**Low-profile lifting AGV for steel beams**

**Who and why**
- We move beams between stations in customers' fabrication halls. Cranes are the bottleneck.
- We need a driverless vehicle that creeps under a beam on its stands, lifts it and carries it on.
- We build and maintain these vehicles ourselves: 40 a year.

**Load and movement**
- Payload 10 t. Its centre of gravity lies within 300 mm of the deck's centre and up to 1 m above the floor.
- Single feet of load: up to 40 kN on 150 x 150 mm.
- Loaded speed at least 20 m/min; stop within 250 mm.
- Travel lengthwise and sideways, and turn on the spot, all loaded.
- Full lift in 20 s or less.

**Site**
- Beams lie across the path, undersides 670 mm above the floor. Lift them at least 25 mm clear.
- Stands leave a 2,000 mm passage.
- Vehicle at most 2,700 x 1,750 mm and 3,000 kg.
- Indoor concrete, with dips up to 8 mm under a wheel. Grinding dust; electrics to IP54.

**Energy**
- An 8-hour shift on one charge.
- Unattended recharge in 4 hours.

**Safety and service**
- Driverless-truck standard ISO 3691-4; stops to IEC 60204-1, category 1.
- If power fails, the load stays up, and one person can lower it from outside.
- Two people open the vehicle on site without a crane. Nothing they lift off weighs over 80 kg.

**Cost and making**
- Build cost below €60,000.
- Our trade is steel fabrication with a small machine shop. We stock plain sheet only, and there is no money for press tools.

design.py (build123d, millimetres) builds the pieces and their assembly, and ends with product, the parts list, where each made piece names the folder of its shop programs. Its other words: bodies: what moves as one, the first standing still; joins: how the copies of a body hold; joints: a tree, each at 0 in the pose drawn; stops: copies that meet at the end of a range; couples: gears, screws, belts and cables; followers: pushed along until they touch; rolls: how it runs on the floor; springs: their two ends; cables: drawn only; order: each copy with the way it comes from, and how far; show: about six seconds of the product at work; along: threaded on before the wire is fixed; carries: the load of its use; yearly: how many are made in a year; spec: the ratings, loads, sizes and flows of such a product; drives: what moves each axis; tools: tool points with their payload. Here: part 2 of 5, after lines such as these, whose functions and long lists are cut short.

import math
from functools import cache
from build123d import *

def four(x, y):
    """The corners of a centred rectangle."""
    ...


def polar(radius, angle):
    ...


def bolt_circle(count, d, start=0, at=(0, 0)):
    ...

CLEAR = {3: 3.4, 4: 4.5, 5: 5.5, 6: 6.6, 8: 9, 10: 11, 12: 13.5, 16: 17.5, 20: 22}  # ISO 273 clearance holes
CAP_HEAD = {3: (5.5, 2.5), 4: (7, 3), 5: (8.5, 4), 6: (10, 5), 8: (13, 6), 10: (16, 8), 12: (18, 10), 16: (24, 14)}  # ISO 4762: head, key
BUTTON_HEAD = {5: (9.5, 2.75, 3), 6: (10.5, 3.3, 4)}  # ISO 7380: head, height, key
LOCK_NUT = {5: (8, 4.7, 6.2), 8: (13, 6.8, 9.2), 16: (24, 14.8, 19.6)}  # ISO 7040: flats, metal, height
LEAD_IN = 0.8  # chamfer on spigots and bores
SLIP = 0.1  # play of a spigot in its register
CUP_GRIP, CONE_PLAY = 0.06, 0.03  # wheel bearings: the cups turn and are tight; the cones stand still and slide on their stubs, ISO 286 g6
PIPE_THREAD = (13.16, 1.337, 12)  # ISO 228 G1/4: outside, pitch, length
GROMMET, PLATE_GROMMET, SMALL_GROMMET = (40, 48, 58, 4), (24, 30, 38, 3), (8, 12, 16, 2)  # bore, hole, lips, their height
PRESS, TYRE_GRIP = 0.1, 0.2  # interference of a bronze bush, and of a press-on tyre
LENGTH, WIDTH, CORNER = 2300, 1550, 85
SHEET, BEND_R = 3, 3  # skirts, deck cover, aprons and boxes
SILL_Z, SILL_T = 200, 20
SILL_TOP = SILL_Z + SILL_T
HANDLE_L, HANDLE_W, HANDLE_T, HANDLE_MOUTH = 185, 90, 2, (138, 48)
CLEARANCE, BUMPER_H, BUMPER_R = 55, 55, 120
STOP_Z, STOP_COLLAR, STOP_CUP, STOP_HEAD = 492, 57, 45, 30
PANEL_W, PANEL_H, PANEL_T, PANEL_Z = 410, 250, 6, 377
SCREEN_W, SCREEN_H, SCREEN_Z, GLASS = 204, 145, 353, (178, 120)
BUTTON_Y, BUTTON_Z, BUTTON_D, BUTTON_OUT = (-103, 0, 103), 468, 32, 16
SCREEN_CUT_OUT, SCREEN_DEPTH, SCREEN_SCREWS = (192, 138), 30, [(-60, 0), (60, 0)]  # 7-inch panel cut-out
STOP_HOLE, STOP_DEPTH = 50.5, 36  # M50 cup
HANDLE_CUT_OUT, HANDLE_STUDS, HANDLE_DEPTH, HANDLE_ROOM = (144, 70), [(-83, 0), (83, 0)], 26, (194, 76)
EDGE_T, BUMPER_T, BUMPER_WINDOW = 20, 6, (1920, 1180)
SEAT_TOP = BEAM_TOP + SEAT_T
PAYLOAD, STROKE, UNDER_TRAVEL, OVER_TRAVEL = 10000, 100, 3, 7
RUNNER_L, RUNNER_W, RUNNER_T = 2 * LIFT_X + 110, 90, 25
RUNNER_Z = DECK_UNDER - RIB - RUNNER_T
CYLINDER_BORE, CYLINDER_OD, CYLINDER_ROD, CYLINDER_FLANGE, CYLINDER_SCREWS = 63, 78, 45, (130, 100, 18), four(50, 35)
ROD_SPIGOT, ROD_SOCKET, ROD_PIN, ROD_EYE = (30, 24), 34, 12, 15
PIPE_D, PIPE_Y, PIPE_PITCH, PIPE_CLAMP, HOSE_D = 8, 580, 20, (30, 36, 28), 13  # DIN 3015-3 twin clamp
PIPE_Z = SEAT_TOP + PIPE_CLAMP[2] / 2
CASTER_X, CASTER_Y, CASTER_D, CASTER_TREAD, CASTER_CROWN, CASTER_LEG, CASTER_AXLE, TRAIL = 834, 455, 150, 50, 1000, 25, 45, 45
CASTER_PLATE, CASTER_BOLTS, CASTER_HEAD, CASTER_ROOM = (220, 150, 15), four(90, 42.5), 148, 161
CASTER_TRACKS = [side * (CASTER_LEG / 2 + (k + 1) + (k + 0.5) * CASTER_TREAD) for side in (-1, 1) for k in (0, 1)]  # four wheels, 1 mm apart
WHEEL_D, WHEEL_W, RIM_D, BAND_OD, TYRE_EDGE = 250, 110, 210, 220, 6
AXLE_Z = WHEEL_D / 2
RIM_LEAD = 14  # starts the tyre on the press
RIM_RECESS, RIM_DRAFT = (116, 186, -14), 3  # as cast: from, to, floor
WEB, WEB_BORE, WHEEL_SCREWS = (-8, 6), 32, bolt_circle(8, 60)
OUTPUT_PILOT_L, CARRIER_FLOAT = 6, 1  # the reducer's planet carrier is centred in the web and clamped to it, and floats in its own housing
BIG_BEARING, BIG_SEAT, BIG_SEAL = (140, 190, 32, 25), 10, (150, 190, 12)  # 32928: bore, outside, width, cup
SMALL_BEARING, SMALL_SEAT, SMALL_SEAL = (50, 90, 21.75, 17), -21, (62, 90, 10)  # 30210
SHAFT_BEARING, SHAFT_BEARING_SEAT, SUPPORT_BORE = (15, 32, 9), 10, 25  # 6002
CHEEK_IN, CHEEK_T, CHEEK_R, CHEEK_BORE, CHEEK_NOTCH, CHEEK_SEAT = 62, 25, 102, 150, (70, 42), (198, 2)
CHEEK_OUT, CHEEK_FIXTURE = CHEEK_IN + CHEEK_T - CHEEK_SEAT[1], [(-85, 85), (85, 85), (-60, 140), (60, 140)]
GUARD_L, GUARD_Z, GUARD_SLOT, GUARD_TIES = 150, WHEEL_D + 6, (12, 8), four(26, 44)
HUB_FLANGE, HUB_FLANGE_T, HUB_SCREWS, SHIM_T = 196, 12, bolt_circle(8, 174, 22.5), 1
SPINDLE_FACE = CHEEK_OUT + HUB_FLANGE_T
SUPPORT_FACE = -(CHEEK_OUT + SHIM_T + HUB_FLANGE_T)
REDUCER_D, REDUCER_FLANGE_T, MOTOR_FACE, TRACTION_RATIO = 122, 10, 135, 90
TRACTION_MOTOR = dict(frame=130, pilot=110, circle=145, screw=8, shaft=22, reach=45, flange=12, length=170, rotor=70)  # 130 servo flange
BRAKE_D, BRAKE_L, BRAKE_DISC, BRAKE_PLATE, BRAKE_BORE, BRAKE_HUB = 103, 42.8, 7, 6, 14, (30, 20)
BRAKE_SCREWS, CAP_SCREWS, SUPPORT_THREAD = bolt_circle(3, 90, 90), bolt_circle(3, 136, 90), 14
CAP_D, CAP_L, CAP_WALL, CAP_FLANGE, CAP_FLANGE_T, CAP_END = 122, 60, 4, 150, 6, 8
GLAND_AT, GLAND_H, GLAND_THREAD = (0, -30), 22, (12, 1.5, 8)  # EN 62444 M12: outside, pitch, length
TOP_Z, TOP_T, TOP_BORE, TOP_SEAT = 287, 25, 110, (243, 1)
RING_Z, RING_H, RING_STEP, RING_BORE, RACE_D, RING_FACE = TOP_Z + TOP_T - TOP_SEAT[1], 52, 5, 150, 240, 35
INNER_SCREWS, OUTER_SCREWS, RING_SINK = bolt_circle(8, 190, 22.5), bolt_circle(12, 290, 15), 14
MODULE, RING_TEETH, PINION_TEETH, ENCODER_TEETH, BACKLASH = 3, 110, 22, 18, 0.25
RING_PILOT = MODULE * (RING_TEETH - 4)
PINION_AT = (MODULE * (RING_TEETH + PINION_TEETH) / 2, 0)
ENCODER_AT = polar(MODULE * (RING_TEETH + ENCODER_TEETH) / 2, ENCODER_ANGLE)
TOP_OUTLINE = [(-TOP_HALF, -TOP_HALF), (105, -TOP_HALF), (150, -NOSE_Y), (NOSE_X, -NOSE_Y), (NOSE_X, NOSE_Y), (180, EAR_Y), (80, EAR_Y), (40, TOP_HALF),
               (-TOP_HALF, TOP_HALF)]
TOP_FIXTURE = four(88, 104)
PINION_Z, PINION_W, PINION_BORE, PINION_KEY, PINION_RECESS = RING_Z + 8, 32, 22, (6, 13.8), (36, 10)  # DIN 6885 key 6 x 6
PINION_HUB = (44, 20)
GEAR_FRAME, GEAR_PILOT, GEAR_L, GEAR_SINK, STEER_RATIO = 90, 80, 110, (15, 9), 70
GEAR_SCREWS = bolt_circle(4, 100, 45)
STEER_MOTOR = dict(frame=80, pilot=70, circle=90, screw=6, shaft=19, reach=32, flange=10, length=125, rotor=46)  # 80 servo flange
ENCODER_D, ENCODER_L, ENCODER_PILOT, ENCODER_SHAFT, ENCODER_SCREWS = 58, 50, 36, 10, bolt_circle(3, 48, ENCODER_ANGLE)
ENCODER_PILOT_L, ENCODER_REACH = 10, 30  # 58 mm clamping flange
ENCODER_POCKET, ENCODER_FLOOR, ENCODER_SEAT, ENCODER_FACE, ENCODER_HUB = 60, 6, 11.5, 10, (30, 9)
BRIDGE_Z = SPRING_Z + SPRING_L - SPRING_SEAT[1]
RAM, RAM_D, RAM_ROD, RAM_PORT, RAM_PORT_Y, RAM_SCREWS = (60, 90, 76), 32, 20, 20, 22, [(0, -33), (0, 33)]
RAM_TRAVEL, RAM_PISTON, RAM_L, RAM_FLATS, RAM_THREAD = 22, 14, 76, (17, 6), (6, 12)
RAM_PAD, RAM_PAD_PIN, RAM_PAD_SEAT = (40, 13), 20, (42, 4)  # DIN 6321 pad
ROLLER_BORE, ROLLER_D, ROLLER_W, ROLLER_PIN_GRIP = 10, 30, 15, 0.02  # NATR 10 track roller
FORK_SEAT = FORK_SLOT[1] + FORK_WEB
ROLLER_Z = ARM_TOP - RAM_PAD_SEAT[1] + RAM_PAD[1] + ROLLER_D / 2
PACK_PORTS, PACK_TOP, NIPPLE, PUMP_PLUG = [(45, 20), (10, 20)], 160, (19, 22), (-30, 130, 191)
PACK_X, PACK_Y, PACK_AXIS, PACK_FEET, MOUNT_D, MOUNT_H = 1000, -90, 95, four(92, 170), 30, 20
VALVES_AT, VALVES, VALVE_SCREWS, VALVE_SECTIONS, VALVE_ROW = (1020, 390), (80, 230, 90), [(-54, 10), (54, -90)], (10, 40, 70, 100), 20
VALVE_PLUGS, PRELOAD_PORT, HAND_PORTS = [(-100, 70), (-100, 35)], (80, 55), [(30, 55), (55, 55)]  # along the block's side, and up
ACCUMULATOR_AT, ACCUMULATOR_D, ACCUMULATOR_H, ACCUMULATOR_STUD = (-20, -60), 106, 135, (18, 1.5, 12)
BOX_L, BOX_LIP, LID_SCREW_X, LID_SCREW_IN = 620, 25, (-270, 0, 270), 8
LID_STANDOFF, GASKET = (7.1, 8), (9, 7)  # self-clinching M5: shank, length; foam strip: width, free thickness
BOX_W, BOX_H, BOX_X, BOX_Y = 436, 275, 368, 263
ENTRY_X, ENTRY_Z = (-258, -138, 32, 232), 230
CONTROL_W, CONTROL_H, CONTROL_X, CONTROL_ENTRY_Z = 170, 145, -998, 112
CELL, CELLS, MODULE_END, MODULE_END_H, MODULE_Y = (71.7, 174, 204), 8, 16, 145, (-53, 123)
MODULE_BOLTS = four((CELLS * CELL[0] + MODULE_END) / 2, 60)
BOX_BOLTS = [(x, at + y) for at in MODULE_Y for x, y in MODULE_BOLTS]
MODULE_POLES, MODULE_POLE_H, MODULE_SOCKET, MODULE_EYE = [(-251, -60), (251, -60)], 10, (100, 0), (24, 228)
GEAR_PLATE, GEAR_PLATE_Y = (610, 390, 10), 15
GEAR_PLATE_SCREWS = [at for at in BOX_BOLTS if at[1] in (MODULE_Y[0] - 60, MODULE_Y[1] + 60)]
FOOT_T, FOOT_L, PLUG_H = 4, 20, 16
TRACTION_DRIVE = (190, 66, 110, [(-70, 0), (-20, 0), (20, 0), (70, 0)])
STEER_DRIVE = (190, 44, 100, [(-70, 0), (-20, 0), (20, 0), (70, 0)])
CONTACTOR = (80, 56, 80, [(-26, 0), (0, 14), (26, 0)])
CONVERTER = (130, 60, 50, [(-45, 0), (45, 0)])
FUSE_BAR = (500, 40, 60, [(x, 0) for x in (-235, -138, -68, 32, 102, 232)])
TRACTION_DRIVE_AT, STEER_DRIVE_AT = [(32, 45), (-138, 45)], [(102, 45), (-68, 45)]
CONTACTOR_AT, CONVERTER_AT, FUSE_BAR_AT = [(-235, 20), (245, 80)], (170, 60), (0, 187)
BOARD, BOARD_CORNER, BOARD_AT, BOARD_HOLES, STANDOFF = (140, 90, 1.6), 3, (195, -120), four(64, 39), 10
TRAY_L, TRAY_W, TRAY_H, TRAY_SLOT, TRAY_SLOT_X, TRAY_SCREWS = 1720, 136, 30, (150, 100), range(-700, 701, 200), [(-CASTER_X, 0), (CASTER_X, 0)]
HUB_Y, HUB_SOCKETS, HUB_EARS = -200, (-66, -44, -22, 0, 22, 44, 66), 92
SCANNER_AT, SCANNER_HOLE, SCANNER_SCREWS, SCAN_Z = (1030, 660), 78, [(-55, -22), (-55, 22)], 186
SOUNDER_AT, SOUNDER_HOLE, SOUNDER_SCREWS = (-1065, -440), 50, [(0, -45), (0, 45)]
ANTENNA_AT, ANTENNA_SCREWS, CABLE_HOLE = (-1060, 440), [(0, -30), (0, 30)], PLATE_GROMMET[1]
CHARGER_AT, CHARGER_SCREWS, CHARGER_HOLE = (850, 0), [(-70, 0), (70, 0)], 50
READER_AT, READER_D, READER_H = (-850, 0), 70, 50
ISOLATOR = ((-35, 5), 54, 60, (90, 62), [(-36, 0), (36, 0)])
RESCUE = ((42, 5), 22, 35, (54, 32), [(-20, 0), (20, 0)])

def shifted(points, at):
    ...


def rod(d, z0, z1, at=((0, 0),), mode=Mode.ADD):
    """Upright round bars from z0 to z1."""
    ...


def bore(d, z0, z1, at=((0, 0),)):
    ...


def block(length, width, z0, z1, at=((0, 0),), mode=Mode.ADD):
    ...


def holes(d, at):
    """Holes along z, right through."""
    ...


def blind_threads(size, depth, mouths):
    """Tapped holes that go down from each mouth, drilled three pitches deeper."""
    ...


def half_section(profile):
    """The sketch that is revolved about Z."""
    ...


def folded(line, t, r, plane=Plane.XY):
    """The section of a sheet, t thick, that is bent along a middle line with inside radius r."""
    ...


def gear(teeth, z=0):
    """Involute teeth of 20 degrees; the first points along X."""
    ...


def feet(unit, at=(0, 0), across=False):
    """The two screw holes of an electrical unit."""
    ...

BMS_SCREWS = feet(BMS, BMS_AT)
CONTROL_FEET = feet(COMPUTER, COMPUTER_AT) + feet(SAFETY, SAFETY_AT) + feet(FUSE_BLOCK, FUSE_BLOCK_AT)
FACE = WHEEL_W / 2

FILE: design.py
RIM_CORED = [(RIM_RECESS[0], -FACE), (RIM_RECESS[0] + RIM_DRAFT, RIM_RECESS[2], 5), (RIM_RECESS[1] - RIM_DRAFT, RIM_RECESS[2], 5), (RIM_RECESS[1], -FACE)]
BIG_CUP, SMALL_CUP = BIG_BEARING[1] - CUP_GRIP, SMALL_BEARING[1] - CUP_GRIP
RIM = [(RIM_D - 1, -FACE, LEAD_IN), (RIM_D - 1, RIM_LEAD - FACE), (RIM_D + TYRE_GRIP, RIM_LEAD - FACE + 2), (RIM_D + TYRE_GRIP, FACE, LEAD_IN),
       (BIG_CUP, FACE, 1), (BIG_CUP, BIG_SEAT), (BIG_BEARING[1] - 10, BIG_SEAT), (BIG_BEARING[1] - 10, WEB[1]), (WEB_BORE, WEB[1], LEAD_IN), (WEB_BORE, WEB[0]),
       (SMALL_BEARING[1] - 9, WEB[0]), (SMALL_BEARING[1] - 9, SMALL_SEAT), (SMALL_CUP, SMALL_SEAT), (SMALL_CUP, -FACE, 1), *RIM_CORED]
BIG_SHOULDER, SMALL_SHOULDER = BIG_SEAT + BIG_BEARING[2], SMALL_SEAT - SMALL_BEARING[2]
SPINDLE = [(BIG_BEARING[0] - CONE_PLAY, BIG_SEAT + 1, 1), (BIG_BEARING[0] - CONE_PLAY, BIG_SHOULDER), (CHEEK_BORE - SLIP, BIG_SHOULDER, 1),
           (CHEEK_BORE - SLIP, CHEEK_OUT), (HUB_FLANGE, CHEEK_OUT, LEAD_IN), (HUB_FLANGE, SPINDLE_FACE, LEAD_IN),
           (REDUCER_D, SPINDLE_FACE, 1), (REDUCER_D, BIG_SEAT + 1, LEAD_IN)]
END_SUPPORT = [(HUB_FLANGE, SUPPORT_FACE, LEAD_IN), (HUB_FLANGE, -CHEEK_OUT - SHIM_T, LEAD_IN), (CHEEK_BORE - SLIP, -CHEEK_OUT - SHIM_T),
               (CHEEK_BORE - SLIP, -CHEEK_IN, 1), (SMALL_SEAL[0], -CHEEK_IN), (SMALL_SEAL[0], SMALL_SHOULDER, 1),
               (SMALL_BEARING[0] - CONE_PLAY, SMALL_SHOULDER), (SMALL_BEARING[0] - CONE_PLAY, SMALL_SEAT - 3, 1),
               (SUPPORT_BORE, SMALL_SEAT - 3), (SUPPORT_BORE, SUPPORT_FACE + SHAFT_BEARING_SEAT),
               (SHAFT_BEARING[1], SUPPORT_FACE + SHAFT_BEARING_SEAT), (SHAFT_BEARING[1], SUPPORT_FACE, 0.5)]
BRAKE_CAP = [(CAP_FLANGE, 0, 0.5), (CAP_FLANGE, CAP_FLANGE_T, 0.5), (CAP_D, CAP_FLANGE_T), (CAP_D, CAP_L, 2), (0, CAP_L), (0, CAP_L - CAP_END),
             (CAP_D - 2 * CAP_WALL, CAP_L - CAP_END), (CAP_D - 2 * CAP_WALL, 0, 0.5)]
PINION_OD, ENCODER_OD = MODULE * (PINION_TEETH + 2), MODULE * (ENCODER_TEETH + 2)
PINION = [(PINION_HUB[0], -PINION_HUB[1], LEAD_IN), (PINION_HUB[0], 0), (PINION_OD, 0, 1), (PINION_OD, PINION_W, 1), (PINION_RECESS[0], PINION_W, LEAD_IN),
          (PINION_RECESS[0], PINION_W - PINION_RECESS[1]), (PINION_BORE, PINION_W - PINION_RECESS[1]), (PINION_BORE, -PINION_HUB[1], LEAD_IN)]
ENCODER_PINION = [(ENCODER_OD, 0, 0.5), (ENCODER_OD, ENCODER_FACE, 0.5), (ENCODER_HUB[0], ENCODER_FACE), (ENCODER_HUB[0], ENCODER_FACE + ENCODER_HUB[1], 0.5),
                  (ENCODER_SHAFT, ENCODER_FACE + ENCODER_HUB[1]), (ENCODER_SHAFT, 0, 0.5)]
SET_SCREW_Z = ENCODER_FACE + ENCODER_HUB[1] / 2


@cache
def make_top_plate():
    with BuildPart() as plate:
        with BuildSketch():
            Polygon(*TOP_OUTLINE, align=None)
            fillet(vertices().group_by(Axis.X)[0], 40)
            fillet([v for v in vertices() if v.X > 0], 15)
        extrude(amount=TOP_T)
        holes(TOP_BORE, [(0, 0)])
        bore(TOP_SEAT[0], TOP_T - TOP_SEAT[1], TOP_T)  # seat of the slewing ring
        holes(12, INNER_SCREWS)
        holes(CLEAR[6], TOP_FIXTURE)  # hold it on the mill
        holes(GEAR_PILOT, [PINION_AT])
        with Locations(*[(x, y, TOP_T) for x, y in shifted(GEAR_SCREWS, PINION_AT)]):
            CounterBoreHole(CLEAR[8] / 2, GEAR_SINK[0] / 2, GEAR_SINK[1])
        holes(ENCODER_PILOT, [ENCODER_AT])
        bore(ENCODER_POCKET, 0, TOP_T - ENCODER_FLOOR, [ENCODER_AT])
        holes(CLEAR[4], shifted(ENCODER_SCREWS, ENCODER_AT))
    return plate.part


@cache
def make_cheek():
    with BuildPart() as cheek:
        with BuildSketch():
            Circle(CHEEK_R)
            Rectangle(2 * CHEEK_R, TOP_Z - AXLE_Z, align=(Align.CENTER, Align.MIN))
            with Locations((0, TOP_Z - AXLE_Z)):
                RectangleRounded(CHEEK_NOTCH[0], 2 * CHEEK_NOTCH[1], 15, mode=Mode.SUBTRACT)  # cable way
        extrude(amount=CHEEK_T)
        holes(CHEEK_BORE, [(0, 0)])
        bore(CHEEK_SEAT[0], CHEEK_T - CHEEK_SEAT[1], CHEEK_T)
        holes(10, HUB_SCREWS)
        holes(CLEAR[6], CHEEK_FIXTURE)  # hold it on the mill
    return cheek.part


@cache
def make_cable_guard():
    # Lies between the cheeks over the tyre; the unit's cables are tied down on it
    with BuildPart() as guard:
        with BuildSketch():
            Rectangle(GUARD_L, 2 * CHEEK_IN)
            with Locations(*GUARD_TIES):
                Rectangle(*GUARD_SLOT[::-1], mode=Mode.SUBTRACT)
        extrude(amount=SHEET)
    return guard.part


@cache
def make_wheel_rim():
    # Eight M10 of class 12.9 at 70 N m clamp the bare web to the reducer's flange: 8 x 45 kN x 0.15 x 30 mm holds 1620 N m, against 960 at peak
    with BuildPart() as rim:
        revolve(half_section(RIM), Axis.Z)
        holes(CLEAR[10], WHEEL_SCREWS)
    return rim.part


@cache
def make_wheel_spindle():
    with BuildPart() as spindle:
        revolve(half_section(SPINDLE), Axis.Z)
        holes(CLEAR[10], HUB_SCREWS)
    return spindle.part


@cache
def make_end_support():
    with BuildPart() as support:
        revolve(half_section(END_SUPPORT), Axis.Z)
        holes(CLEAR[10], HUB_SCREWS)
        blind_threads(5, SUPPORT_THREAD, [Location((x, -y, SUPPORT_FACE), (180, 0, 0)) for x, y in BRAKE_SCREWS + CAP_SCREWS])
    return support.part


@cache
def make_bearing_shim():
    # Chosen at assembly, 0.5 to 1.5 thick, to set the play of the taper roller bearings; the end support slides out of its cone for each trial
    with BuildPart() as shim:
        rod(HUB_FLANGE - 2, 0, SHIM_T)
        holes(CHEEK_BORE + 1, [(0, 0)])
        holes(CLEAR[10], HUB_SCREWS)
    return shim.part


@cache
def make_brake_cap():
    with BuildPart() as cap:
        revolve(half_section(BRAKE_CAP), Axis.Z)
        holes(CLEAR[5], CAP_SCREWS)
        holes(GLAND_THREAD[0], [GLAND_AT])
    return cap.part


@cache
def make_steering_pinion():
    with BuildPart() as pinion:
        revolve(half_section(PINION), Axis.Z)
        extrude(gear(PINION_TEETH, -PINION_HUB[1]), PINION_HUB[1] + PINION_W, mode=Mode.INTERSECT)
        block(PINION_KEY[1], PINION_KEY[0], -PINION_HUB[1], PINION_W, [(PINION_KEY[1] / 2, 0)], Mode.SUBTRACT)
    return pinion.part


@cache
def make_encoder_pinion():
    with BuildPart() as pinion:
        revolve(half_section(ENCODER_PINION), Axis.Z)
        extrude(gear(ENCODER_TEETH), ENCODER_FACE + ENCODER_HUB[1], mode=Mode.INTERSECT)
        with Locations(Location((0, 0, SET_SCREW_Z), (0, 90, 0))):
            bore(4, 0, ENCODER_HUB[0])
    return pinion.part


# ---------------------------------------------------------------- boxes and tray

def lid_screws(width):
    return [(x, side * (width / 2 + BOX_LIP - LID_SCREW_IN)) for side in (-1, 1) for x in LID_SCREW_X]


def box_section(width, height):
    """Floor, two walls and their outward lips."""
    y, z0, z1 = (width - SHEET) / 2, SHEET / 2, height - SHEET / 2
    return folded([(-width / 2 - BOX_LIP, z1), (-y, z1), (-y, z0), (y, z0), (y, z1), (width / 2 + BOX_LIP, z1)], SHEET, BEND_R, Plane.YZ)


def box_end(width, height):
    with BuildSketch() as end:
        with Locations((0, (height + SHEET) / 2)):
            Rectangle(width - 2 * SHEET - 0.4, height - SHEET)
        fillet(vertices().group_by(Axis.Y)[0], BEND_R + 1)
    return end.sketch


def box_lid(width):
    with BuildSketch() as lid:
        RectangleRounded(BOX_L, width + 2 * BOX_LIP, 6)
        with Locations(*lid_screws(width)):
            Circle(CLEAR[5] / 2, mode=Mode.SUBTRACT)
    return lid.sketch


CABINET_UNITS = [*[(TRACTION_DRIVE, at) for at in TRACTION_DRIVE_AT], *[(STEER_DRIVE, at) for at in STEER_DRIVE_AT], *[(CONTACTOR, at) for at in CONTACTOR_AT],
                 (CONVERTER, CONVERTER_AT)]
GEAR_PLATE_THREADS = {3: shifted(BOARD_HOLES, BOARD_AT), 5: [hole for unit, at in CABINET_UNITS for hole in feet(unit, at, True)] + feet(FUSE_BAR, FUSE_BAR_AT)}


@cache
def make_power_box():
    # One holds the battery, the other the servo drives
    with BuildPart() as box:
        extrude(box_section(BOX_W, BOX_H), BOX_L / 2, both=True)
        holes(LID_STANDOFF[0], lid_screws(BOX_W))
        holes(CLEAR[8], BOX_BOLTS + BMS_SCREWS)
        with Locations(*[Location((x, -BOX_W / 2, ENTRY_Z), (90, 0, 0)) for x in ENTRY_X]):
            Cylinder(GROMMET[1] / 2, 4 * SHEET, mode=Mode.SUBTRACT)
    return box.part


@cache
def make_power_box_end():
    with BuildPart() as end:
        extrude(box_end(BOX_W, BOX_H), SHEET)
    return end.part


@cache
def make_power_box_lid():
    with BuildPart() as lid:
        extrude(box_lid(BOX_W), SHEET)
    return lid.part


@cache
def make_control_box():
    with BuildPart() as box:
        extrude(box_section(CONTROL_W, CONTROL_H), BOX_L / 2, both=True)
        holes(LID_STANDOFF[0], lid_screws(CONTROL_W))
        holes(CLEAR[6], CONTROL_FEET)
    return box.part


@cache
def make_control_box_end():
    with BuildPart() as end:
        extrude(box_end(CONTROL_W, CONTROL_H), SHEET)
        holes(GROMMET[1], [(0, CONTROL_ENTRY_Z)])
    return end.part


@cache
def make_control_box_lid():
    with BuildPart() as lid:
        extrude(box_lid(CONTROL_W), SHEET)
    return lid.part


@cache
def make_gear_plate():
    # Spreads the drives' heat into the floor of the frame, and lifts straight out past the cable tray
    with BuildPart() as plate:
        with BuildSketch():
            with Locations((0, GEAR_PLATE_Y)):
                RectangleRounded(*GEAR_PLATE[:2], 6)
        extrude(amount=GEAR_PLATE[2])
        holes(CLEAR[8], GEAR_PLATE_SCREWS)
        for size, at in GEAR_PLATE_THREADS.items():
            holes(size, at)
    return plate.part


@cache
def make_cable_tray():
    y, z = (TRAY_W - SHEET) / 2, SHEET / 2
    with BuildPart() as tray:
        extrude(folded([(-y, TRAY_H), (-y, z), (y, z), (y, TRAY_H)], SHEET, BEND_R, Plane.YZ), TRAY_L / 2, both=True)
        with BuildSketch():
            with Locations(*[(x, 0) for x in TRAY_SLOT_X]):
                RectangleRounded(*TRAY_SLOT, 12)
        extrude(amount=SHEET, mode=Mode.SUBTRACT)
        holes(CLEAR[6], TRAY_SCREWS)
    return tray.part


@cache
def make_output_board():
    with BuildPart() as board:
        with BuildSketch():
            RectangleRounded(*BOARD[:2], BOARD_CORNER)
        extrude(amount=BOARD[2])
        holes(3.2, BOARD_HOLES)
    return board.part


# ---------------------------------------------------------------- bought: fasteners

def hexagon(flats, z0, z1, mode=Mode.ADD):
    extrude(Plane.XY.offset(z0) * Face(Wire.make_polygon([polar(flats / math.sqrt(3), 60 * k) for k in range(6)])), z1 - z0, dir=(0, 0, 1), mode=mode)


def shank(d, length):
    return [(0, -length), (d, -length, min(0.6, 0.12 * d)), (d, 0)]


@cache
def cap_screw(d, length):
    head, key = CAP_HEAD[d]
    with BuildPart() as screw:
        revolve(half_section([*shank(d, length), (head, 0), (head, d, 0.1 * d), (0, d)]), Axis.Z)
        hexagon(key, 0.45 * d, d, Mode.SUBTRACT)
    return screw.part


@cache
def button_screw(d, length):
    head, height, key = BUTTON_HEAD[d]
    with BuildPart() as screw:
        revolve(half_section([*shank(d, length), (head, 0), (head, 0.15 * height), (0.85 * head, 0.55 * height), (0.5 * head, height), (0, height)]), Axis.Z)
        hexagon(key, 0.4 * height, height, Mode.SUBTRACT)
    return screw.part


@cache
def hex_bolt(d, length):
    with BuildPart() as bolt:
        revolve(half_section([*shank(d, length), (0, 0)]), Axis.Z)
        hexagon(LOCK_NUT[d][0], 0, 0.625 * d)
    return bolt.part


@cache
def lock_nut(d):
    flats, metal, height = LOCK_NUT[d]
    with BuildPart() as nut:
        hexagon(flats, 0, metal)
        rod(0.94 * flats, metal, height)
        holes(d, [(0, 0)])
    return nut.part


@cache
def set_screw(d, length):
    with BuildPart() as screw:
        revolve(half_section([*shank(d, length), (0, 0)]), Axis.Z)
        hexagon(d / 2, -d / 2, 0, Mode.SUBTRACT)
    return screw.part


@cache
def dowel(d, length):
    with BuildPart() as pin:
        revolve(half_section([(0, 0), (d, 0, d / 10), (d, length, d / 10), (0, length)]), Axis.Z)
    return pin.part


@cache
def ring(inside, outside, height):
    with BuildPart() as washer:
        rod(outside, 0, height)
        holes(inside, [(0, 0)])
    return washer.part


@cache
def circlip(groove, thickness, lug, back, hole, wide, gap):
    """DIN 471 as it sits in its groove; the gap is at -Y."""
    inner, across = groove / 2, (gap + wide) / 2
    with BuildPart() as clip:
        with BuildSketch() as flat:
            with Locations((0, 0.2 * back)):
                Circle(inner + 0.8 * back)
            with Locations((-across, -0.6 * inner), (across, -0.6 * inner)):
                Rectangle(wide, inner + lug, align=(Align.CENTER, Align.MAX))
            Circle(inner + lug, mode=Mode.INTERSECT)
            Circle(inner, mode=Mode.SUBTRACT)
            Rectangle(gap, inner + 2 * lug, align=(Align.CENTER, Align.MAX), mode=Mode.SUBTRACT)
            fillet(flat.vertices(), 0.15 * back)
            down = math.sqrt((inner + lug - hole) ** 2 - across**2)
            with Locations((-across, -down), (across, -down)):
                Circle(hole / 2, mode=Mode.SUBTRACT)
        extrude(amount=thickness)
    return clip.part


@cache
def key(width, length):
    """DIN 6885 A, lying on z = 0."""
    with BuildPart() as bar:
        with BuildSketch():
            SlotOverall(length, width)
        extrude(amount=width)
        chamfer(bar.edges().filter_by(Axis.Z, reverse=True), 0.3)
    return bar.part


def keyway(size, place):
    width, length = size
    with BuildSketch(Plane(place)) as slot:
        SlotOverall(length, width)
    extrude(slot.sketch, width, mode=Mode.SUBTRACT)


@cache
def make_weld_stud():
    with BuildPart() as stud:
        rod(6, 0, 0.8)
        rod(5, 0, 12)
    return stud.part


@cache
def make_standoff():
    with BuildPart() as standoff:
        hexagon(5.5, 0, STANDOFF)
        rod(3, -5, 0)
        bore(3, STANDOFF - 8, STANDOFF)
    return standoff.part


@cache
def grommet(size, wall):
    """Closed by a skin that the cables pierce, and that grips and seals them."""
    inside, hole, lips, lip = size
    with BuildPart() as rubber:
        revolve(half_section([(0, 0), (inside, 0), (inside, -lip), (lips, -lip, lip / 2), (lips, 0), (hole, 0), (hole, wall), (lips, wall),
                              (lips, wall + lip, lip / 2), (inside, wall + lip), (inside, 1), (0, 1)]), Axis.Z)
    return rubber.part


@cache
def make_gland():
    d, _, length = GLAND_THREAD
    with BuildPart() as gland:
        revolve(half_section([*shank(d, length), (d, 5.5), (16.7, 5.5), (16.7, 16), (d, GLAND_H), (0, GLAND_H)]), Axis.Z)
        hexagon(15, 0, 3.5)
        holes(6.5, [(0, 0)])
    return gland.part


@cache
def gasket(width):
    """Runs round inside the lid's screws, at its free thickness; the standoffs stop the lid at a squeeze of 29%."""
    length, across = BOX_L, width + 2 * (BEND_R + GASKET[0])
    with BuildPart() as foam:
        block(length, across, -GASKET[1], 0)
        block(length - 2 * GASKET[0], across - 2 * GASKET[0], -GASKET[1], 0, mode=Mode.SUBTRACT)
    return foam.part


@cache
def make_pipe_clamp():
    length, width, height = PIPE_CLAMP
    with BuildPart() as clamp:
        block(length, width, 0, height)
        with Locations(Location((0, 0, height / 2), (0, 90, 0))):
            holes(PIPE_D + 0.4, [(0, -PIPE_PITCH / 2), (0, PIPE_PITCH / 2)])
        holes(CLEAR[6], [(0, 0)])
    return clamp.part


# ---------------------------------------------------------------- bought: fittings on the outside; z points out of the panel

@cache
def make_stop_body():
    with BuildPart() as body:
        revolve(half_section([(0, -20), (50, -20, 1), (50, 0), (STOP_COLLAR, 0), (STOP_COLLAR, 2, 1), (STOP_CUP, 2), (STOP_CUP - 6, -14), (16, -14), (16, -18),
                              (0, -18)]), Axis.Z)
        block(30, 30, -STOP_DEPTH, -20)
    return body.part


@cache
def make_stop_head():
    with BuildPart() as head:
        revolve(half_section([(0, -18), (16, -18), (16, -8), (STOP_HEAD, -8, 1), (STOP_HEAD, 2, 2), (0, 2)]), Axis.Z)
    return head.part


@cache
def panel_nut(d, flats):
    with BuildPart() as nut:
        hexagon(flats, 0, 5)
        holes(d, [(0, 0)])
    return nut.part


@cache
def make_button_body():
    with BuildPart() as body:
        revolve(half_section([(0, -28), (20, -28), (20, -18), (22, -18), (22, 0), (BUTTON_D - 3, 0), (BUTTON_D - 3, BUTTON_OUT - 6), (BUTTON_D, BUTTON_OUT - 5),
                              (BUTTON_D, BUTTON_OUT, 1),
                              (23, BUTTON_OUT), (23, BUTTON_OUT - 6), (0, BUTTON_OUT - 6)]), Axis.Z)
    return body.part


@cache
def make_button_lens():
    with BuildPart() as lens:
        revolve(half_section([(0, BUTTON_OUT - 6), (23, BUTTON_OUT - 6), (23, BUTTON_OUT + 1, 1), (0, BUTTON_OUT + 1)]), Axis.Z)
    return lens.part


SCREEN_BACK = -PANEL_T - SCREEN_DEPTH


@cache
def make_screen_case():
    with BuildPart() as case:
        with BuildSketch():
            RectangleRounded(SCREEN_W, SCREEN_H, 4)
        extrude(amount=4)
        with BuildSketch():
            RectangleRounded(SCREEN_CUT_OUT[0] - 1, SCREEN_CUT_OUT[1] - 1, 4)
        extrude(amount=SCREEN_BACK)
        block(GLASS[0] + 2, GLASS[1] + 2, 2, 4, mode=Mode.SUBTRACT)
        bore(5, SCREEN_BACK, SCREEN_BACK + 12, SCREEN_SCREWS)
    return case.part


@cache
def make_screen_glass():
    with BuildPart() as glass:
        block(*GLASS, 2, 3.5)
    return glass.part


@cache
def make_screen_clamp():
    x, z = SCREEN_W / 2, SCREEN_BACK - SHEET / 2
    with BuildPart() as clamp:
        extrude(folded([(-x, -PANEL_T), (-x, z), (x, z), (x, -PANEL_T)], SHEET, BEND_R, Plane.XZ), 15, both=True)
        holes(CLEAR[5], SCREEN_SCREWS)
    return clamp.part


@cache
def make_handle():
    """A flush pull: a ramp on the inboard side, a grip under the outboard rim."""
    (length, width), pan = HANDLE_MOUTH, HANDLE_CUT_OUT[1] / 2 - 1
    with BuildPart() as handle:
        with BuildSketch():
            RectangleRounded(HANDLE_L, HANDLE_W, 3)
        extrude(amount=HANDLE_T)
        with BuildSketch(Plane.YZ):
            Polygon((-width / 2 - 1, 0), (-8, -HANDLE_DEPTH), (pan, -HANDLE_DEPTH), (pan, 0), align=None)
        extrude(amount=length / 2 + 1.5, both=True)
        with BuildSketch(Plane.YZ):
            Polygon((-width / 2, HANDLE_T), (-7, 1.5 - HANDLE_DEPTH), (pan - 1.5, 1.5 - HANDLE_DEPTH), (pan - 1.5, 0), (width / 2, 0), (width / 2, HANDLE_T),
                    align=None)
        extrude(amount=length / 2, both=True, mode=Mode.SUBTRACT)
        rod(8, -HANDLE_DEPTH, 0, HANDLE_STUDS)
    return handle.part


@cache
def make_contact_edge():
    with BuildPart() as edge:
        with BuildSketch():
            RectangleRounded(LENGTH, WIDTH, BUMPER_R)
        extrude(amount=BUMPER_H)
        fillet(edge.edges().filter_by(Axis.Z, reverse=True), 3)
        with BuildSketch():
            RectangleRounded(LENGTH - 2 * EDGE_T, WIDTH - 2 * EDGE_T, BUMPER_R - EDGE_T)
        extrude(amount=BUMPER_H, mode=Mode.SUBTRACT)
        with BuildSketch(Plane.XY.offset(8)):  # the switching chamber
            RectangleRounded(LENGTH - 8, WIDTH - 8, BUMPER_R - 4)
            offset(amount=10 - EDGE_T, mode=Mode.SUBTRACT)
        extrude(amount=BUMPER_H - 16, mode=Mode.SUBTRACT)
    return edge.part


# ---------------------------------------------------------------- bought: casters and hydraulics

def nipples(places):
    """G1/4 fittings that stand on the given places."""
    with Locations(*places):
        rod(NIPPLE[0], 0, NIPPLE[1] - PIPE_THREAD[2])
        rod(PIPE_THREAD[0], 0, NIPPLE[1])


@cache
def make_bleed_plug():
    # Closes the far end of the rams' line; it is slackened to let the air out
    d, _, length = PIPE_THREAD
    with BuildPart() as plug:
        revolve(half_section([*shank(d, length - 2), (18, 0), (18, 3), (0, 3)]), Axis.Z)
        hexagon(13, 3, 9)
    return plug.part

@cache
def make_caster_plate():
    under = SILL_Z - CASTER_PLATE[2]
    with BuildPart() as plate:
        with BuildSketch(Plane.XY.offset(under)):
            RectangleRounded(*CASTER_PLATE[:2], 15)
        extrude(amount=CASTER_PLATE[2])
        revolve(half_section([(0, under), (0, under - 23), (120, under - 23), (120, under - 16), (104, under - 16), (104, under - 8),
                              (CASTER_HEAD, under - 8), (CASTER_HEAD, under)]), Axis.Z)
        holes(CLEAR[16], CASTER_BOLTS)
    return plate.part


@cache
def make_caster_fork():
    under, axle = SILL_Z - CASTER_PLATE[2], (-TRAIL, CASTER_D / 2)
    with BuildPart() as fork:
        revolve(half_section([(0, under - 31), (CASTER_HEAD, under - 31, 3), (CASTER_HEAD, under - 8), (104.2, under - 8), (104.2, under - 15.9),
                              (120.2, under - 15.9), (120.2, under - 23.1), (0, under - 23.1)]), Axis.Z)
        with BuildSketch(Plane.XZ):
            Polygon((-68, under - 28), (-TRAIL - 39, axle[1] + 6), (-TRAIL + 32, axle[1] - 23), (68, under - 28), align=None)
            with Locations(axle):
                Circle(40)
        extrude(amount=CASTER_LEG / 2, both=True)
        with Locations(Location((axle[0], 0, axle[1]), (90, 0, 0))):
            end = CASTER_TRACKS[-1] + CASTER_TREAD / 2
            rod(CASTER_AXLE, -end, end)
            for y in CASTER_TRACKS:  # a spacer inside each wheel, and a collar in its outer face
                for z0, z1 in ((-CASTER_TREAD / 2 - 1, -CASTER_TREAD / 2 - 0.2), (CASTER_TREAD / 2 - 5.8, CASTER_TREAD / 2)):
                    rod(CASTER_AXLE + 15, y + z0 * math.copysign(1, y), y + z1 * math.copysign(1, y))
    return fork.part


@cache
def make_caster_wheel():
    # Each of the four wheels turns by itself; the tread is slightly crowned. z points away from the fork
    half, r, bearing = CASTER_TREAD / 2, CASTER_D / 2, CASTER_AXLE / 2 + 0.05
    edge = r - (half - 4) ** 2 / (2 * CASTER_CROWN)
    with BuildPart() as wheel:
        with BuildSketch(Plane.XZ):
            with BuildLine():
                Polyline((edge, half - 4), (edge - 4, half), (40, half), (40, half - 6), (bearing, half - 6), (bearing, -half), (edge - 4, -half), (edge, 4 - half))
                ThreePointArc((edge, 4 - half), (r, 0), (edge, half - 4))
            make_face()
        revolve(axis=Axis.Z)
    return wheel.part


PISTON_Z, PISTON_H, HOLDING_VALVE, CYLINDER_PORTS, CYLINDER_SOCKET = -157, 30, (50, 90, 50), (-22, 22), (40, 12)
CYLINDER_PORT = CYLINDER_FLANGE[0] / 2 + HOLDING_VALVE[0] + NIPPLE[1]


@cache
def make_cylinder_barrel():
    length, width, flange = CYLINDER_FLANGE
    bottom, gland, face = PISTON_Z - UNDER_TRAVEL, PISTON_Z + PISTON_H + STROKE + OVER_TRAVEL, CYLINDER_PORT - NIPPLE[1]
    with BuildPart() as barrel:
        block(length, width, 0, flange)
        chamfer(barrel.edges().filter_by(Axis.Z), 4)
        revolve(half_section([(0, bottom - 20), (CYLINDER_OD, bottom - 20, 3), (CYLINDER_OD, flange), (70, flange), (70, flange + 3, 1), (0, flange + 3)]), Axis.Z)
        bore(CYLINDER_BORE, bottom, gland)
        bore(CYLINDER_ROD + 0.1, gland, 2 * flange)
        holes(CLEAR[12], CYLINDER_SCREWS)
        block(*HOLDING_VALVE[:2], 0, HOLDING_VALVE[2], [(face - HOLDING_VALVE[0] / 2, 0)])  # shuts both sides of the piston
        nipples([Location((face, y, PIPE_Z - SEAT_TOP), (0, 90, 0)) for y in CYLINDER_PORTS])
        with Locations(Location((face, 0, CYLINDER_SOCKET[0]), (0, 90, 0))):
            rod(CYLINDER_SOCKET[1], 0, NIPPLE[1])
    return barrel.part


@cache
def make_cylinder_rod():
    top = RUNNER_Z - SEAT_TOP
    with BuildPart() as piston:
        revolve(half_section([(0, PISTON_Z), (CYLINDER_BORE - 0.1, PISTON_Z, 1), (CYLINDER_BORE - 0.1, PISTON_Z + PISTON_H, 1),
                              (CYLINDER_ROD, PISTON_Z + PISTON_H), (CYLINDER_ROD, top - 12),
                              (58, top - 10), (58, top, 2), (ROD_SPIGOT[0], top), (ROD_SPIGOT[0], top + ROD_SPIGOT[1], 2),
                              (0, top + ROD_SPIGOT[1])]), Axis.Z)  # the cap rocks on a spherical seat
        with Locations(Location((0, 0, top + RUNNER_T / 2), (90, 0, 0))):
            Hole(ROD_EYE / 2)
    return piston.part


RAM_PORTS = [Location((RAM[0] / 2, side * RAM_PORT_Y, -RAM_PORT), (0, 90, 0)) for side in (-1, 1)]
RAM_THREADS = [{"male": False, "d": PIPE_THREAD[0], "pitch": PIPE_THREAD[1], "from": list(port.position),
                "to": list((port * Pos(0, 0, -PIPE_THREAD[2])).position)} for port in RAM_PORTS]
RAM_FOOT = ROLLER_Z + FORK_SEAT
RAM_TOP = RAM_FOOT + RAM_L - BRIDGE_Z


@cache
def make_ram_body():
    with BuildPart() as body:
        block(RAM[0], RAM[1], -RAM[2], 0)
        chamfer(body.edges().filter_by(Axis.Z), 4)
        bore(RAM_D, RAM_TOP - RAM_PISTON - RAM_TRAVEL, RAM_TOP + RAM_TRAVEL)
        bore(RAM_ROD + 0.1, -RAM[2], RAM_TOP)
        bore(8, -20, 0, RAM_SCREWS)
        with Locations(*RAM_PORTS):
            bore(PIPE_THREAD[0], -PIPE_THREAD[2], 0)
    return body.part


@cache
def make_ram_pad():
    with BuildPart() as pad:
        revolve(half_section([*shank(RAM_PAD_PIN + 0.02, RAM_PAD_PIN), (RAM_PAD[0], 0), (*RAM_PAD, 0.5), (0, RAM_PAD[1])]), Axis.Z)
    return pad.part


@cache
def make_ram_rod():
    with BuildPart() as plunger:
        rod(RAM_ROD, 0, RAM_L)
        rod(RAM_D - 0.1, RAM_L - RAM_PISTON, RAM_L)
        block(RAM_ROD - RAM_FLATS[0], RAM_ROD, 0, RAM_FLATS[1], [(-RAM_ROD / 2, 0), (RAM_ROD / 2, 0)], Mode.SUBTRACT)
        bore(RAM_THREAD[0], 0, RAM_THREAD[1])
    return plunger.part


@cache
def make_roller_inner():
    with BuildPart() as inner:
        rod(19, -ROLLER_W / 2, ROLLER_W / 2)
        for side in (-1, 1):
            rod(23, side * 6, side * ROLLER_W / 2)
        holes(ROLLER_BORE, [(0, 0)])
    return inner.part


@cache
def make_roller_outer():
    with BuildPart() as outer:
        revolve(half_section([(19.1, -5.9), (23.2, -5.9), (23.2, -7), (ROLLER_D, -7, 0.6), (ROLLER_D, 7, 0.6), (23.2, 7), (23.2, 5.9), (19.1, 5.9)]), Axis.Z)
    return outer.part


PACK_BASE, MANIFOLD_Y, MANIFOLD_W = 6, 20, 70
PACK_LINE = Location((0, MANIFOLD_Y, PACK_AXIS), (-90, 0, 0))


@cache
def make_power_pack():
    with BuildPart() as pack:
        with Locations(PACK_LINE):
            rod(160, -MANIFOLD_W / 2 - 290, -MANIFOLD_W / 2)  # tank
        fillet(pack.edges().filter_by(GeomType.CIRCLE), 14)
        rod(40, PACK_AXIS, PACK_AXIS + 100, [(0, -250)])  # filler and breather
        block(210, 390, 0, PACK_BASE)
        block(130, MANIFOLD_W, PACK_BASE, PACK_TOP, [(0, MANIFOLD_Y)])
        nipples([(x, y, PACK_TOP) for x, y in PACK_PORTS])
        with Locations(PACK_LINE):
            rod(114, MANIFOLD_W / 2, MANIFOLD_W / 2 + 185)  # motor
            rod(96, MANIFOLD_W / 2, MANIFOLD_W / 2 + 200)
        block(60, 60, PACK_AXIS + 40, PUMP_PLUG[2] + 16, [(PUMP_PLUG[0] + 30, PUMP_PLUG[1])])
        holes(CLEAR[8], PACK_FEET)
    return pack.part


@cache
def make_mount_plate():
    with BuildPart() as plate:
        rod(MOUNT_D, 0, 2)
        rod(8, -18, 0)
    return plate.part


@cache
def make_mount_rubber():
    with BuildPart() as rubber:
        rod(MOUNT_D, 2, MOUNT_H - 2)
    return rubber.part


@cache
def make_valve_block():
    width, length, height = VALVES
    with BuildPart() as valves:
        block(width + 50, length, 0, 8)
        block(width, length, 8, height)
        with Locations(*[Location((width / 2, y, z), (0, 90, 0)) for y in (*VALVE_SECTIONS, ACCUMULATOR_AT[1]) for z in (30, 65)]):
            rod(26, 0, 42)  # coils
        with Locations(*[Location((-width / 2, y, z), (0, -90, 0)) for y, z in VALVE_PLUGS]):
            rod(16, 0, PLUG_H)
        nipples([*[(side * VALVE_ROW, y, height) for y in VALVE_SECTIONS for side in (-1, 1)],
                 *[Location((-width / 2, *at), (0, -90, 0)) for at in (PRELOAD_PORT, *HAND_PORTS)],
                 *[Location((PACK_X + x - VALVES_AT[0], -length / 2, height / 2), (90, 0, 0)) for x, _ in PACK_PORTS]])
        bore(ACCUMULATOR_STUD[0], height - ACCUMULATOR_STUD[2] - 4, height, [ACCUMULATOR_AT])
        holes(CLEAR[8], VALVE_SCREWS)
    return valves.part


@cache
def make_accumulator():
    with BuildPart() as vessel:
        rod(ACCUMULATOR_D, 14, ACCUMULATOR_H - 12)
        fillet(vessel.edges().filter_by(GeomType.CIRCLE), 42)
        hexagon(30, 0, 20)
        rod(28, ACCUMULATOR_H - 20, ACCUMULATOR_H)  # gas valve
        rod(ACCUMULATOR_STUD[0], -ACCUMULATOR_STUD[2], 0)
    return vessel.part


# ---------------------------------------------------------------- bought: drive parts

TAPER, OUTPUT_FACE = 14, WEB[1]


@cache
def make_tyre():
    with BuildPart() as tyre:
        rod(WHEEL_D, -FACE, FACE)
        fillet(tyre.edges().filter_by(GeomType.CIRCLE), TYRE_EDGE)
        holes(BAND_OD + 0.04, [(0, 0)])
    return tyre.part


def taper_race(size, z, side):
    """Diameter of the outer (1) or inner (-1) raceway at z."""
    d, outside, width, _ = size
    return (d + outside) / 2 + side * 0.235 * (outside - d) / math.cos(math.radians(TAPER)) + (2 * z - width) * math.tan(math.radians(TAPER))


@cache
def taper_cup(size):
    with BuildPart() as cup:
        revolve(half_section([(taper_race(size, 0, 1) + 0.08, 0), (size[1], 0, 1), (size[1], size[3]), (taper_race(size, size[3], 1) + 0.08, size[3])]), Axis.Z)
    return cup.part


@cache
def taper_cone(size):
    d, outside, width, _ = size
    roller, middle, rib = 0.235 * (outside - d), (d + outside) / 2, 0.86 * width
    with BuildPart() as cone:
        revolve(half_section([(d, 2), (taper_race(size, 2, -1) + 1, 2), (taper_race(size, rib, -1) + 1, rib), (middle + 2, rib), (middle + 2, width),
                              (d, width, 1)]), Axis.Z)
        with PolarLocations(middle / 2, int(2.5 * middle / roller)):
            with Locations(Location((0, 0, width / 2), (0, TAPER, 0))):
                Cylinder(roller / 2, 0.55 * width)
    return cone.part


@cache
def lip_seal(size):
    d, outside, width = size
    with BuildPart() as seal:
        revolve(half_section([(outside, 0, 0.5), (outside, width), (d + 5, width), (d, 3), (d + 5, 1), (d + 8, 3), (d + 10, width - 3),
                              (outside - 5, width - 3), (outside - 5, 0)]), Axis.Z)
    return seal.part


def motor_plug(frame, length, **_):
    """Where the cable enters a servo motor's plug."""
    return 0, frame / 2 + 20, 0.45 * length


@cache
def servo_stator(frame, pilot, circle, screw, shaft, reach, flange, length, rotor):
    """The flange lies on z = 0 and the body rises from it."""
    screws = bolt_circle(4, circle, 45)
    with BuildPart() as stator:
        block(frame, frame, 0, length - 15)
        chamfer(stator.edges().filter_by(Axis.Z), frame / 25)
        block(2 * screw + 18, 2 * screw + 18, flange, length, four(screws[0][0] + 7, screws[0][0] + 7), Mode.SUBTRACT)
        rod(0.8 * frame, length - 15, length)  # encoder cap
        rod(pilot - SLIP, -4, 0)
        block(0.32 * frame, 36, 0.45 * length, 0.7 * length, [(0, frame / 2 + 18)])
        bore(rotor + 1.4, 24, length - 44)
        bore(shaft + 3.1, -4, length - 24)
        holes(CLEAR[screw], screws)
    return stator.part


@cache
def servo_rotor(frame, pilot, circle, screw, shaft, reach, flange, length, rotor):
    with BuildPart() as spindle:
        rod(shaft, -reach, 0)
        rod(shaft + 3, -4, length - 24.2)
        rod(rotor, 24.2, length - 44.2)
        block(5, 6, 2 - reach, -10, [(shaft / 2, 0)])  # key
    return spindle.part


def input_hub(motor, face):
    """Cuts the keyed bore for a motor's shaft into a reducer's input; the motor's flange lies at face."""
    floor = face + math.copysign(motor["reach"] + 1, -face)
    bore(motor["shaft"], floor, face)
    block(5.4, 6, floor, face, [(motor["shaft"] / 2, 0)], Mode.SUBTRACT)


@cache
def make_wheel_reducer_housing():
    motor, flange = TRACTION_MOTOR, SPINDLE_FACE + REDUCER_FLANGE_T
    with BuildPart() as housing:
        revolve(half_section([(80.2, 14), (REDUCER_D - 2, 14, 2), (REDUCER_D - 2, 78), (REDUCER_D - SLIP, 80), (REDUCER_D - SLIP, SPINDLE_FACE),
                              (HUB_FLANGE, SPINDLE_FACE, 1), (HUB_FLANGE, flange, 1),
                              (44, flange), (44, 84), (100, 84), (100, 26), (80.2, 26)]), Axis.Z)
        block(motor["frame"], motor["frame"], flange, MOTOR_FACE)
        bore(44, flange, MOTOR_FACE)
        bore(motor["pilot"], MOTOR_FACE - 5, MOTOR_FACE)
        bore(motor["screw"], MOTOR_FACE - 20, MOTOR_FACE, bolt_circle(4, motor["circle"], 45))
        holes(CLEAR[10], HUB_SCREWS)
    return housing.part


@cache
def make_wheel_reducer_output():
    with BuildPart() as carrier:
        revolve(half_section([(0, OUTPUT_FACE - OUTPUT_PILOT_L), (WEB_BORE - CONE_PLAY, OUTPUT_FACE - OUTPUT_PILOT_L, LEAD_IN),
                              (WEB_BORE - CONE_PLAY, OUTPUT_FACE), (80, OUTPUT_FACE), (80, 30), (0, 30)]), Axis.Z)
        rod(96, 26 + CARRIER_FLOAT, 34)
        rod(38, 34, 76, bolt_circle(3, 61))  # planets
        rod(96, 76, 84 - CARRIER_FLOAT)
        holes(20.4, [(0, 0)])
        bore(10, OUTPUT_FACE, OUTPUT_FACE + 20, WHEEL_SCREWS)
    return carrier.part


BRAKE_KEY, BRAKE_CLIP = (5, 16), (13.4, 1.1)  # DIN 6885 key; DIN 471 groove and its width
BRAKE_KEY_AT, BRAKE_GROOVE = Location((BRAKE_BORE / 2 - 3, 0, SUPPORT_FACE - BRAKE_HUB[1] / 2), (0, 90, 0)), SUPPORT_FACE - BRAKE_HUB[1]


@cache
def make_wheel_reducer_sun():
    seat, shoulder = SHAFT_BEARING[0] + 0.012, SUPPORT_FACE + SHAFT_BEARING_SEAT  # k6
    with BuildPart() as sun:
        revolve(half_section([(0, BRAKE_GROOVE - 5), (BRAKE_BORE, BRAKE_GROOVE - 5, 1), (BRAKE_BORE, BRAKE_GROOVE - BRAKE_CLIP[1]),
                              (BRAKE_CLIP[0], BRAKE_GROOVE - BRAKE_CLIP[1]), (BRAKE_CLIP[0], BRAKE_GROOVE),
                              (BRAKE_BORE, BRAKE_GROOVE), (BRAKE_BORE, SUPPORT_FACE), (seat, SUPPORT_FACE, 0.3), (seat, shoulder), (20, shoulder), (20, 35),
                              (22.6, 35), (22.6, 75), (20, 75), (20, 84),
                              (43.8, 84), (43.8, MOTOR_FACE - 7), (0, MOTOR_FACE - 7)]), Axis.Z)
        input_hub(TRACTION_MOTOR, MOTOR_FACE)
        keyway(BRAKE_KEY, BRAKE_KEY_AT)
    return sun.part


@cache
def make_brake_body():
    low = BRAKE_DISC + BRAKE_PLATE + 0.2
    with BuildPart() as body:
        rod(BRAKE_D, low, BRAKE_L)
        chamfer(body.edges().group_by(Axis.Z)[-1], 1)
        rod(9, 0, low, BRAKE_SCREWS)
        holes(BRAKE_HUB[0] + 1, [(0, 0)])
        holes(5.3, BRAKE_SCREWS)
    return body.part


@cache
def make_brake_plate():
    with BuildPart() as plate:
        rod(BRAKE_D - 1, BRAKE_DISC, BRAKE_DISC + BRAKE_PLATE)
        holes(BRAKE_HUB[0] + 1, [(0, 0)])
        holes(9.4, BRAKE_SCREWS)
    return plate.part


@cache
def make_brake_rotor():
    with BuildPart() as rotor:
        rod(79, 0, BRAKE_DISC)
        rod(BRAKE_HUB[0], 0, BRAKE_HUB[1])
        holes(BRAKE_BORE, [(0, 0)])
        block(BRAKE_BORE / 2 + 2.3, BRAKE_KEY[0], 0, BRAKE_HUB[1], [(BRAKE_BORE / 4 + 1.15, 0)], Mode.SUBTRACT)
    return rotor.part


RACE_Z, RACE_BALL = RING_H / 2, 20


@cache
def make_slewing_inner():
    with BuildPart() as inner:
        revolve(half_section([(TOP_BORE - 10, -4), (TOP_BORE - SLIP, -4, LEAD_IN), (TOP_BORE - SLIP, 0), (RACE_D - 0.4, 0), (RACE_D - 0.4, RING_H - RING_STEP),
                              (RING_BORE, RING_H - RING_STEP, 2), (RING_BORE, 8), (TOP_BORE - 10, 8, 2)]), Axis.Z)
        with Locations((0, 0, RACE_Z)):
            Torus(RACE_D / 2, RACE_BALL / 2)  # the row of balls
        with Locations(*[(x, y, RING_H - RING_STEP) for x, y in INNER_SCREWS]):
            CounterBoreHole(CLEAR[12] / 2, 10, RING_SINK)
    return inner.part


@cache
def make_slewing_outer():
    with BuildPart() as outer:
        extrude(gear(RING_TEETH, RING_STEP), RING_FACE)
        rod(RING_PILOT, RING_STEP, RING_H)
        holes(RACE_D + 0.4, [(0, 0)])
        with Locations((0, 0, RACE_Z)):
            Torus(RACE_D / 2, RACE_BALL / 2 + 0.1, mode=Mode.SUBTRACT)
        bore(12, RING_H - 26, RING_H, OUTER_SCREWS)
    return outer.part


PINION_SEAT, PINION_KEY_L = PINION_Z - TOP_Z, 36
PINION_SHOULDER = PINION_SEAT - PINION_HUB[1]
PINION_SHAFT_END = PINION_SEAT + PINION_W - PINION_RECESS[1] - 0.5
PINION_KEY_AT = Location((PINION_BORE / 2 - 3.5, 0, (PINION_SHOULDER + PINION_SHAFT_END) / 2), (0, 90, 0))


@cache
def make_steering_reducer_housing():
    motor = STEER_MOTOR
    with BuildPart() as housing:
        block(GEAR_FRAME, GEAR_FRAME, -18, 0)
        block(motor["frame"], motor["frame"], -GEAR_L, 20 - GEAR_L)
        chamfer(housing.edges().filter_by(Axis.Z), 3)
        rod(GEAR_FRAME - 4, 20 - GEAR_L, -18)
        rod(GEAR_PILOT - SLIP, 0, 6)
        bore(30.2, -22, 6)
        bore(68, -72, -22)
        bore(36.2, -GEAR_L, -72)
        bore(motor["pilot"], -GEAR_L, 5 - GEAR_L)
        bore(8, -18, 0, GEAR_SCREWS)
        bore(motor["screw"], -GEAR_L, 16 - GEAR_L, bolt_circle(4, motor["circle"], 45))
    return housing.part


@cache
def make_steering_reducer_output():
    with BuildPart() as carrier:
        revolve(half_section([(0, -32), (64, -32), (64, -22.2), (30, -22.2), (30, PINION_SHOULDER), (PINION_BORE, PINION_SHOULDER),
                              (PINION_BORE, PINION_SHAFT_END, 0.5), (0, PINION_SHAFT_END)]), Axis.Z)
        rod(26, -70, -32, bolt_circle(3, 40.6))  # planets
        bore(8, PINION_SHAFT_END - 20, PINION_SHAFT_END)
        keyway((PINION_KEY[0], PINION_KEY_L), PINION_KEY_AT)
    return carrier.part


@cache
def make_steering_reducer_sun():
    with BuildPart() as sun:
        rod(36, 6 - GEAR_L, -72)
        rod(42, -71.9, -70.2)  # collar against the input bearing
        rod(14, -72, -32.2)
        input_hub(STEER_MOTOR, -GEAR_L)
    return sun.part


ENCODER_SOCKET = (ENCODER_D / 2 + 14, -30)


@cache
def make_encoder_body():
    with BuildPart() as body:
        rod(ENCODER_D, -ENCODER_L, 0)
        rod(ENCODER_PILOT - SLIP, 0, ENCODER_PILOT_L)
        with Locations(Location((0, 0, ENCODER_SOCKET[1]), (90, 0, 0))):
            rod(14, 0, ENCODER_SOCKET[0])
        bore(ENCODER_SHAFT + 0.1, -20, ENCODER_PILOT_L)
        bore(24, -20, -14)
        bore(4, -10, 0, ENCODER_SCREWS)
    return body.part


@cache
def make_encoder_shaft():
    with BuildPart() as shaft:
        rod(ENCODER_SHAFT, -19.9, ENCODER_REACH)
        rod(23, -19.9, -14.1)
        block(1, ENCODER_SHAFT, ENCODER_REACH - 16, ENCODER_REACH, [(ENCODER_SHAFT / 2, 0)], Mode.SUBTRACT)  # flat for the set screw
    return shaft.part


# ---------------------------------------------------------------- bought: electrics

def footed_unit(unit, screw=5, fins=False):
    length, width, height, plugs = unit
    with BuildPart() as case:
        block(length, width, 0, height)
        chamfer(case.edges().filter_by(Axis.Z), 2)
        if fins:
            block(5, 16, 8, height, [(x, -width / 2) for x in range(-80, 81, 10)], Mode.SUBTRACT)
        block(length + 2 * FOOT_L, min(width, 44) - 6, 0, FOOT_T)
        block(22, 22, height, height + PLUG_H, plugs)
        holes(CLEAR[screw], feet(unit))
    return case.part


@cache
def make_battery_module():
    pitch, width, height = CELL
    cells = [((k + 0.5 - CELLS / 2) * pitch, 0) for k in range(CELLS)]
    with BuildPart() as module:
        block(CELLS * pitch + 2 * MODULE_END, width, 0, MODULE_END_H)
        block(pitch - 1.5, width - 2, 0, height, cells)
        block(pitch + 30, 30, height, height + 5, [(x + pitch / 2, 60 * (-1) ** k) for k, (x, _) in enumerate(cells[:-1])])  # cell links
        rod(26, height, height + MODULE_POLE_H, MODULE_POLES)
        block(36, 22, height, height + PLUG_H, [MODULE_SOCKET])  # nine cell taps and two thermistors
        block(6, 50, MODULE_END_H, MODULE_EYE[1] + 22, [(side * (CELLS * pitch / 2 + 3), 0) for side in (-1, 1)])  # it is hoisted by these two eyes
        with Locations(Location((0, 0, MODULE_EYE[1]), (0, 90, 0))):
            Hole(MODULE_EYE[0] / 2)
        holes(CLEAR[8], MODULE_BOLTS)
    return module.part


HUB_Z, HUB_REACH = 15, 34


@cache
def make_distributor():
    with BuildPart() as hub:
        block(40, 2 * HUB_EARS - 24, 0, 2 * HUB_Z)
        block(30, 2 * HUB_EARS + 16, 0, FOOT_T)
        with Locations(*[Location((0, y, HUB_Z), (0, 90, 0)) for y in HUB_SOCKETS]):
            rod(16, 0, HUB_REACH)
        holes(CLEAR[5], [(0, -HUB_EARS), (0, HUB_EARS)])
    return hub.part


SCANNER_PLUG, SCANNER_DATA = (-40, 0, 35), (-40, -12, 35)


@cache
def make_scanner_body():
    with BuildPart() as body:
        block(80, 80, 0, 56)
        chamfer(body.edges().filter_by(Axis.Z), 8)
        block(40, 62, 0, FOOT_T, [(-46, 0)])
        rod(SCANNER_HOLE - 6, SCAN_Z + 10 - SILL_TOP, 0)
        holes(CLEAR[5], SCANNER_SCREWS)
    return body.part


@cache
def make_scanner_window():
    z = SCAN_Z - SILL_TOP
    with BuildPart() as window:
        revolve(half_section([(0, z - 8), (SCANNER_HOLE - 16, z - 8, 1), (SCANNER_HOLE - 8, z + 10), (0, z + 10)]), Axis.Z)
    return window.part


@cache
def make_sounder():
    with BuildPart() as sounder:
        rod(70, 0, 45)
        block(30, 110, 0, FOOT_T)
        bore(SOUNDER_HOLE - 6, 0, 12)
        holes(CLEAR[5], SOUNDER_SCREWS)
    return sounder.part


@cache
def make_antenna():
    with BuildPart() as puck:
        revolve(half_section([(0, 0), (46, 0), (40, 10, 2), (0, 10)]), Axis.Z)
        with BuildSketch():
            SlotCenterToCenter(2 * ANTENNA_SCREWS[1][1], 16, rotation=90)
        extrude(amount=FOOT_T)
        holes(CLEAR[4], ANTENNA_SCREWS)
    return puck.part


@cache
def make_code_reader():
    with BuildPart() as camera:
        rod(READER_D, -READER_H, 0)
        with BuildSketch():
            Circle(READER_D / 2 + 8)
            SlotCenterToCenter(2 * CHARGER_SCREWS[1][0], 30)
        extrude(amount=10)
        bore(READER_D - 20, 4, 10)  # lens and lamps
        holes(CLEAR[8], CHARGER_SCREWS)
    return camera.part


def flanged_unit(unit):
    """Body and flange of a unit that goes into the band from outside."""
    _, d, depth, flange, screws = unit
    with BuildSketch() as plate:
        RectangleRounded(*flange, 5)
    extrude(plate.sketch, FOOT_T)
    rod(d, -depth, 0)
    holes(CLEAR[5], screws)


@cache
def make_isolator():
    with BuildPart() as switch:
        flanged_unit(ISOLATOR)
        rod(50, FOOT_T, FOOT_T + 6)
        block(14, 48, FOOT_T + 6, FOOT_T + 20)
    return switch.part


@cache
def make_rescue_socket():
    with BuildPart() as socket:
        flanged_unit(RESCUE)
        rod(RESCUE[1] + 4, FOOT_T, FOOT_T + 14)  # cap
    return socket.part
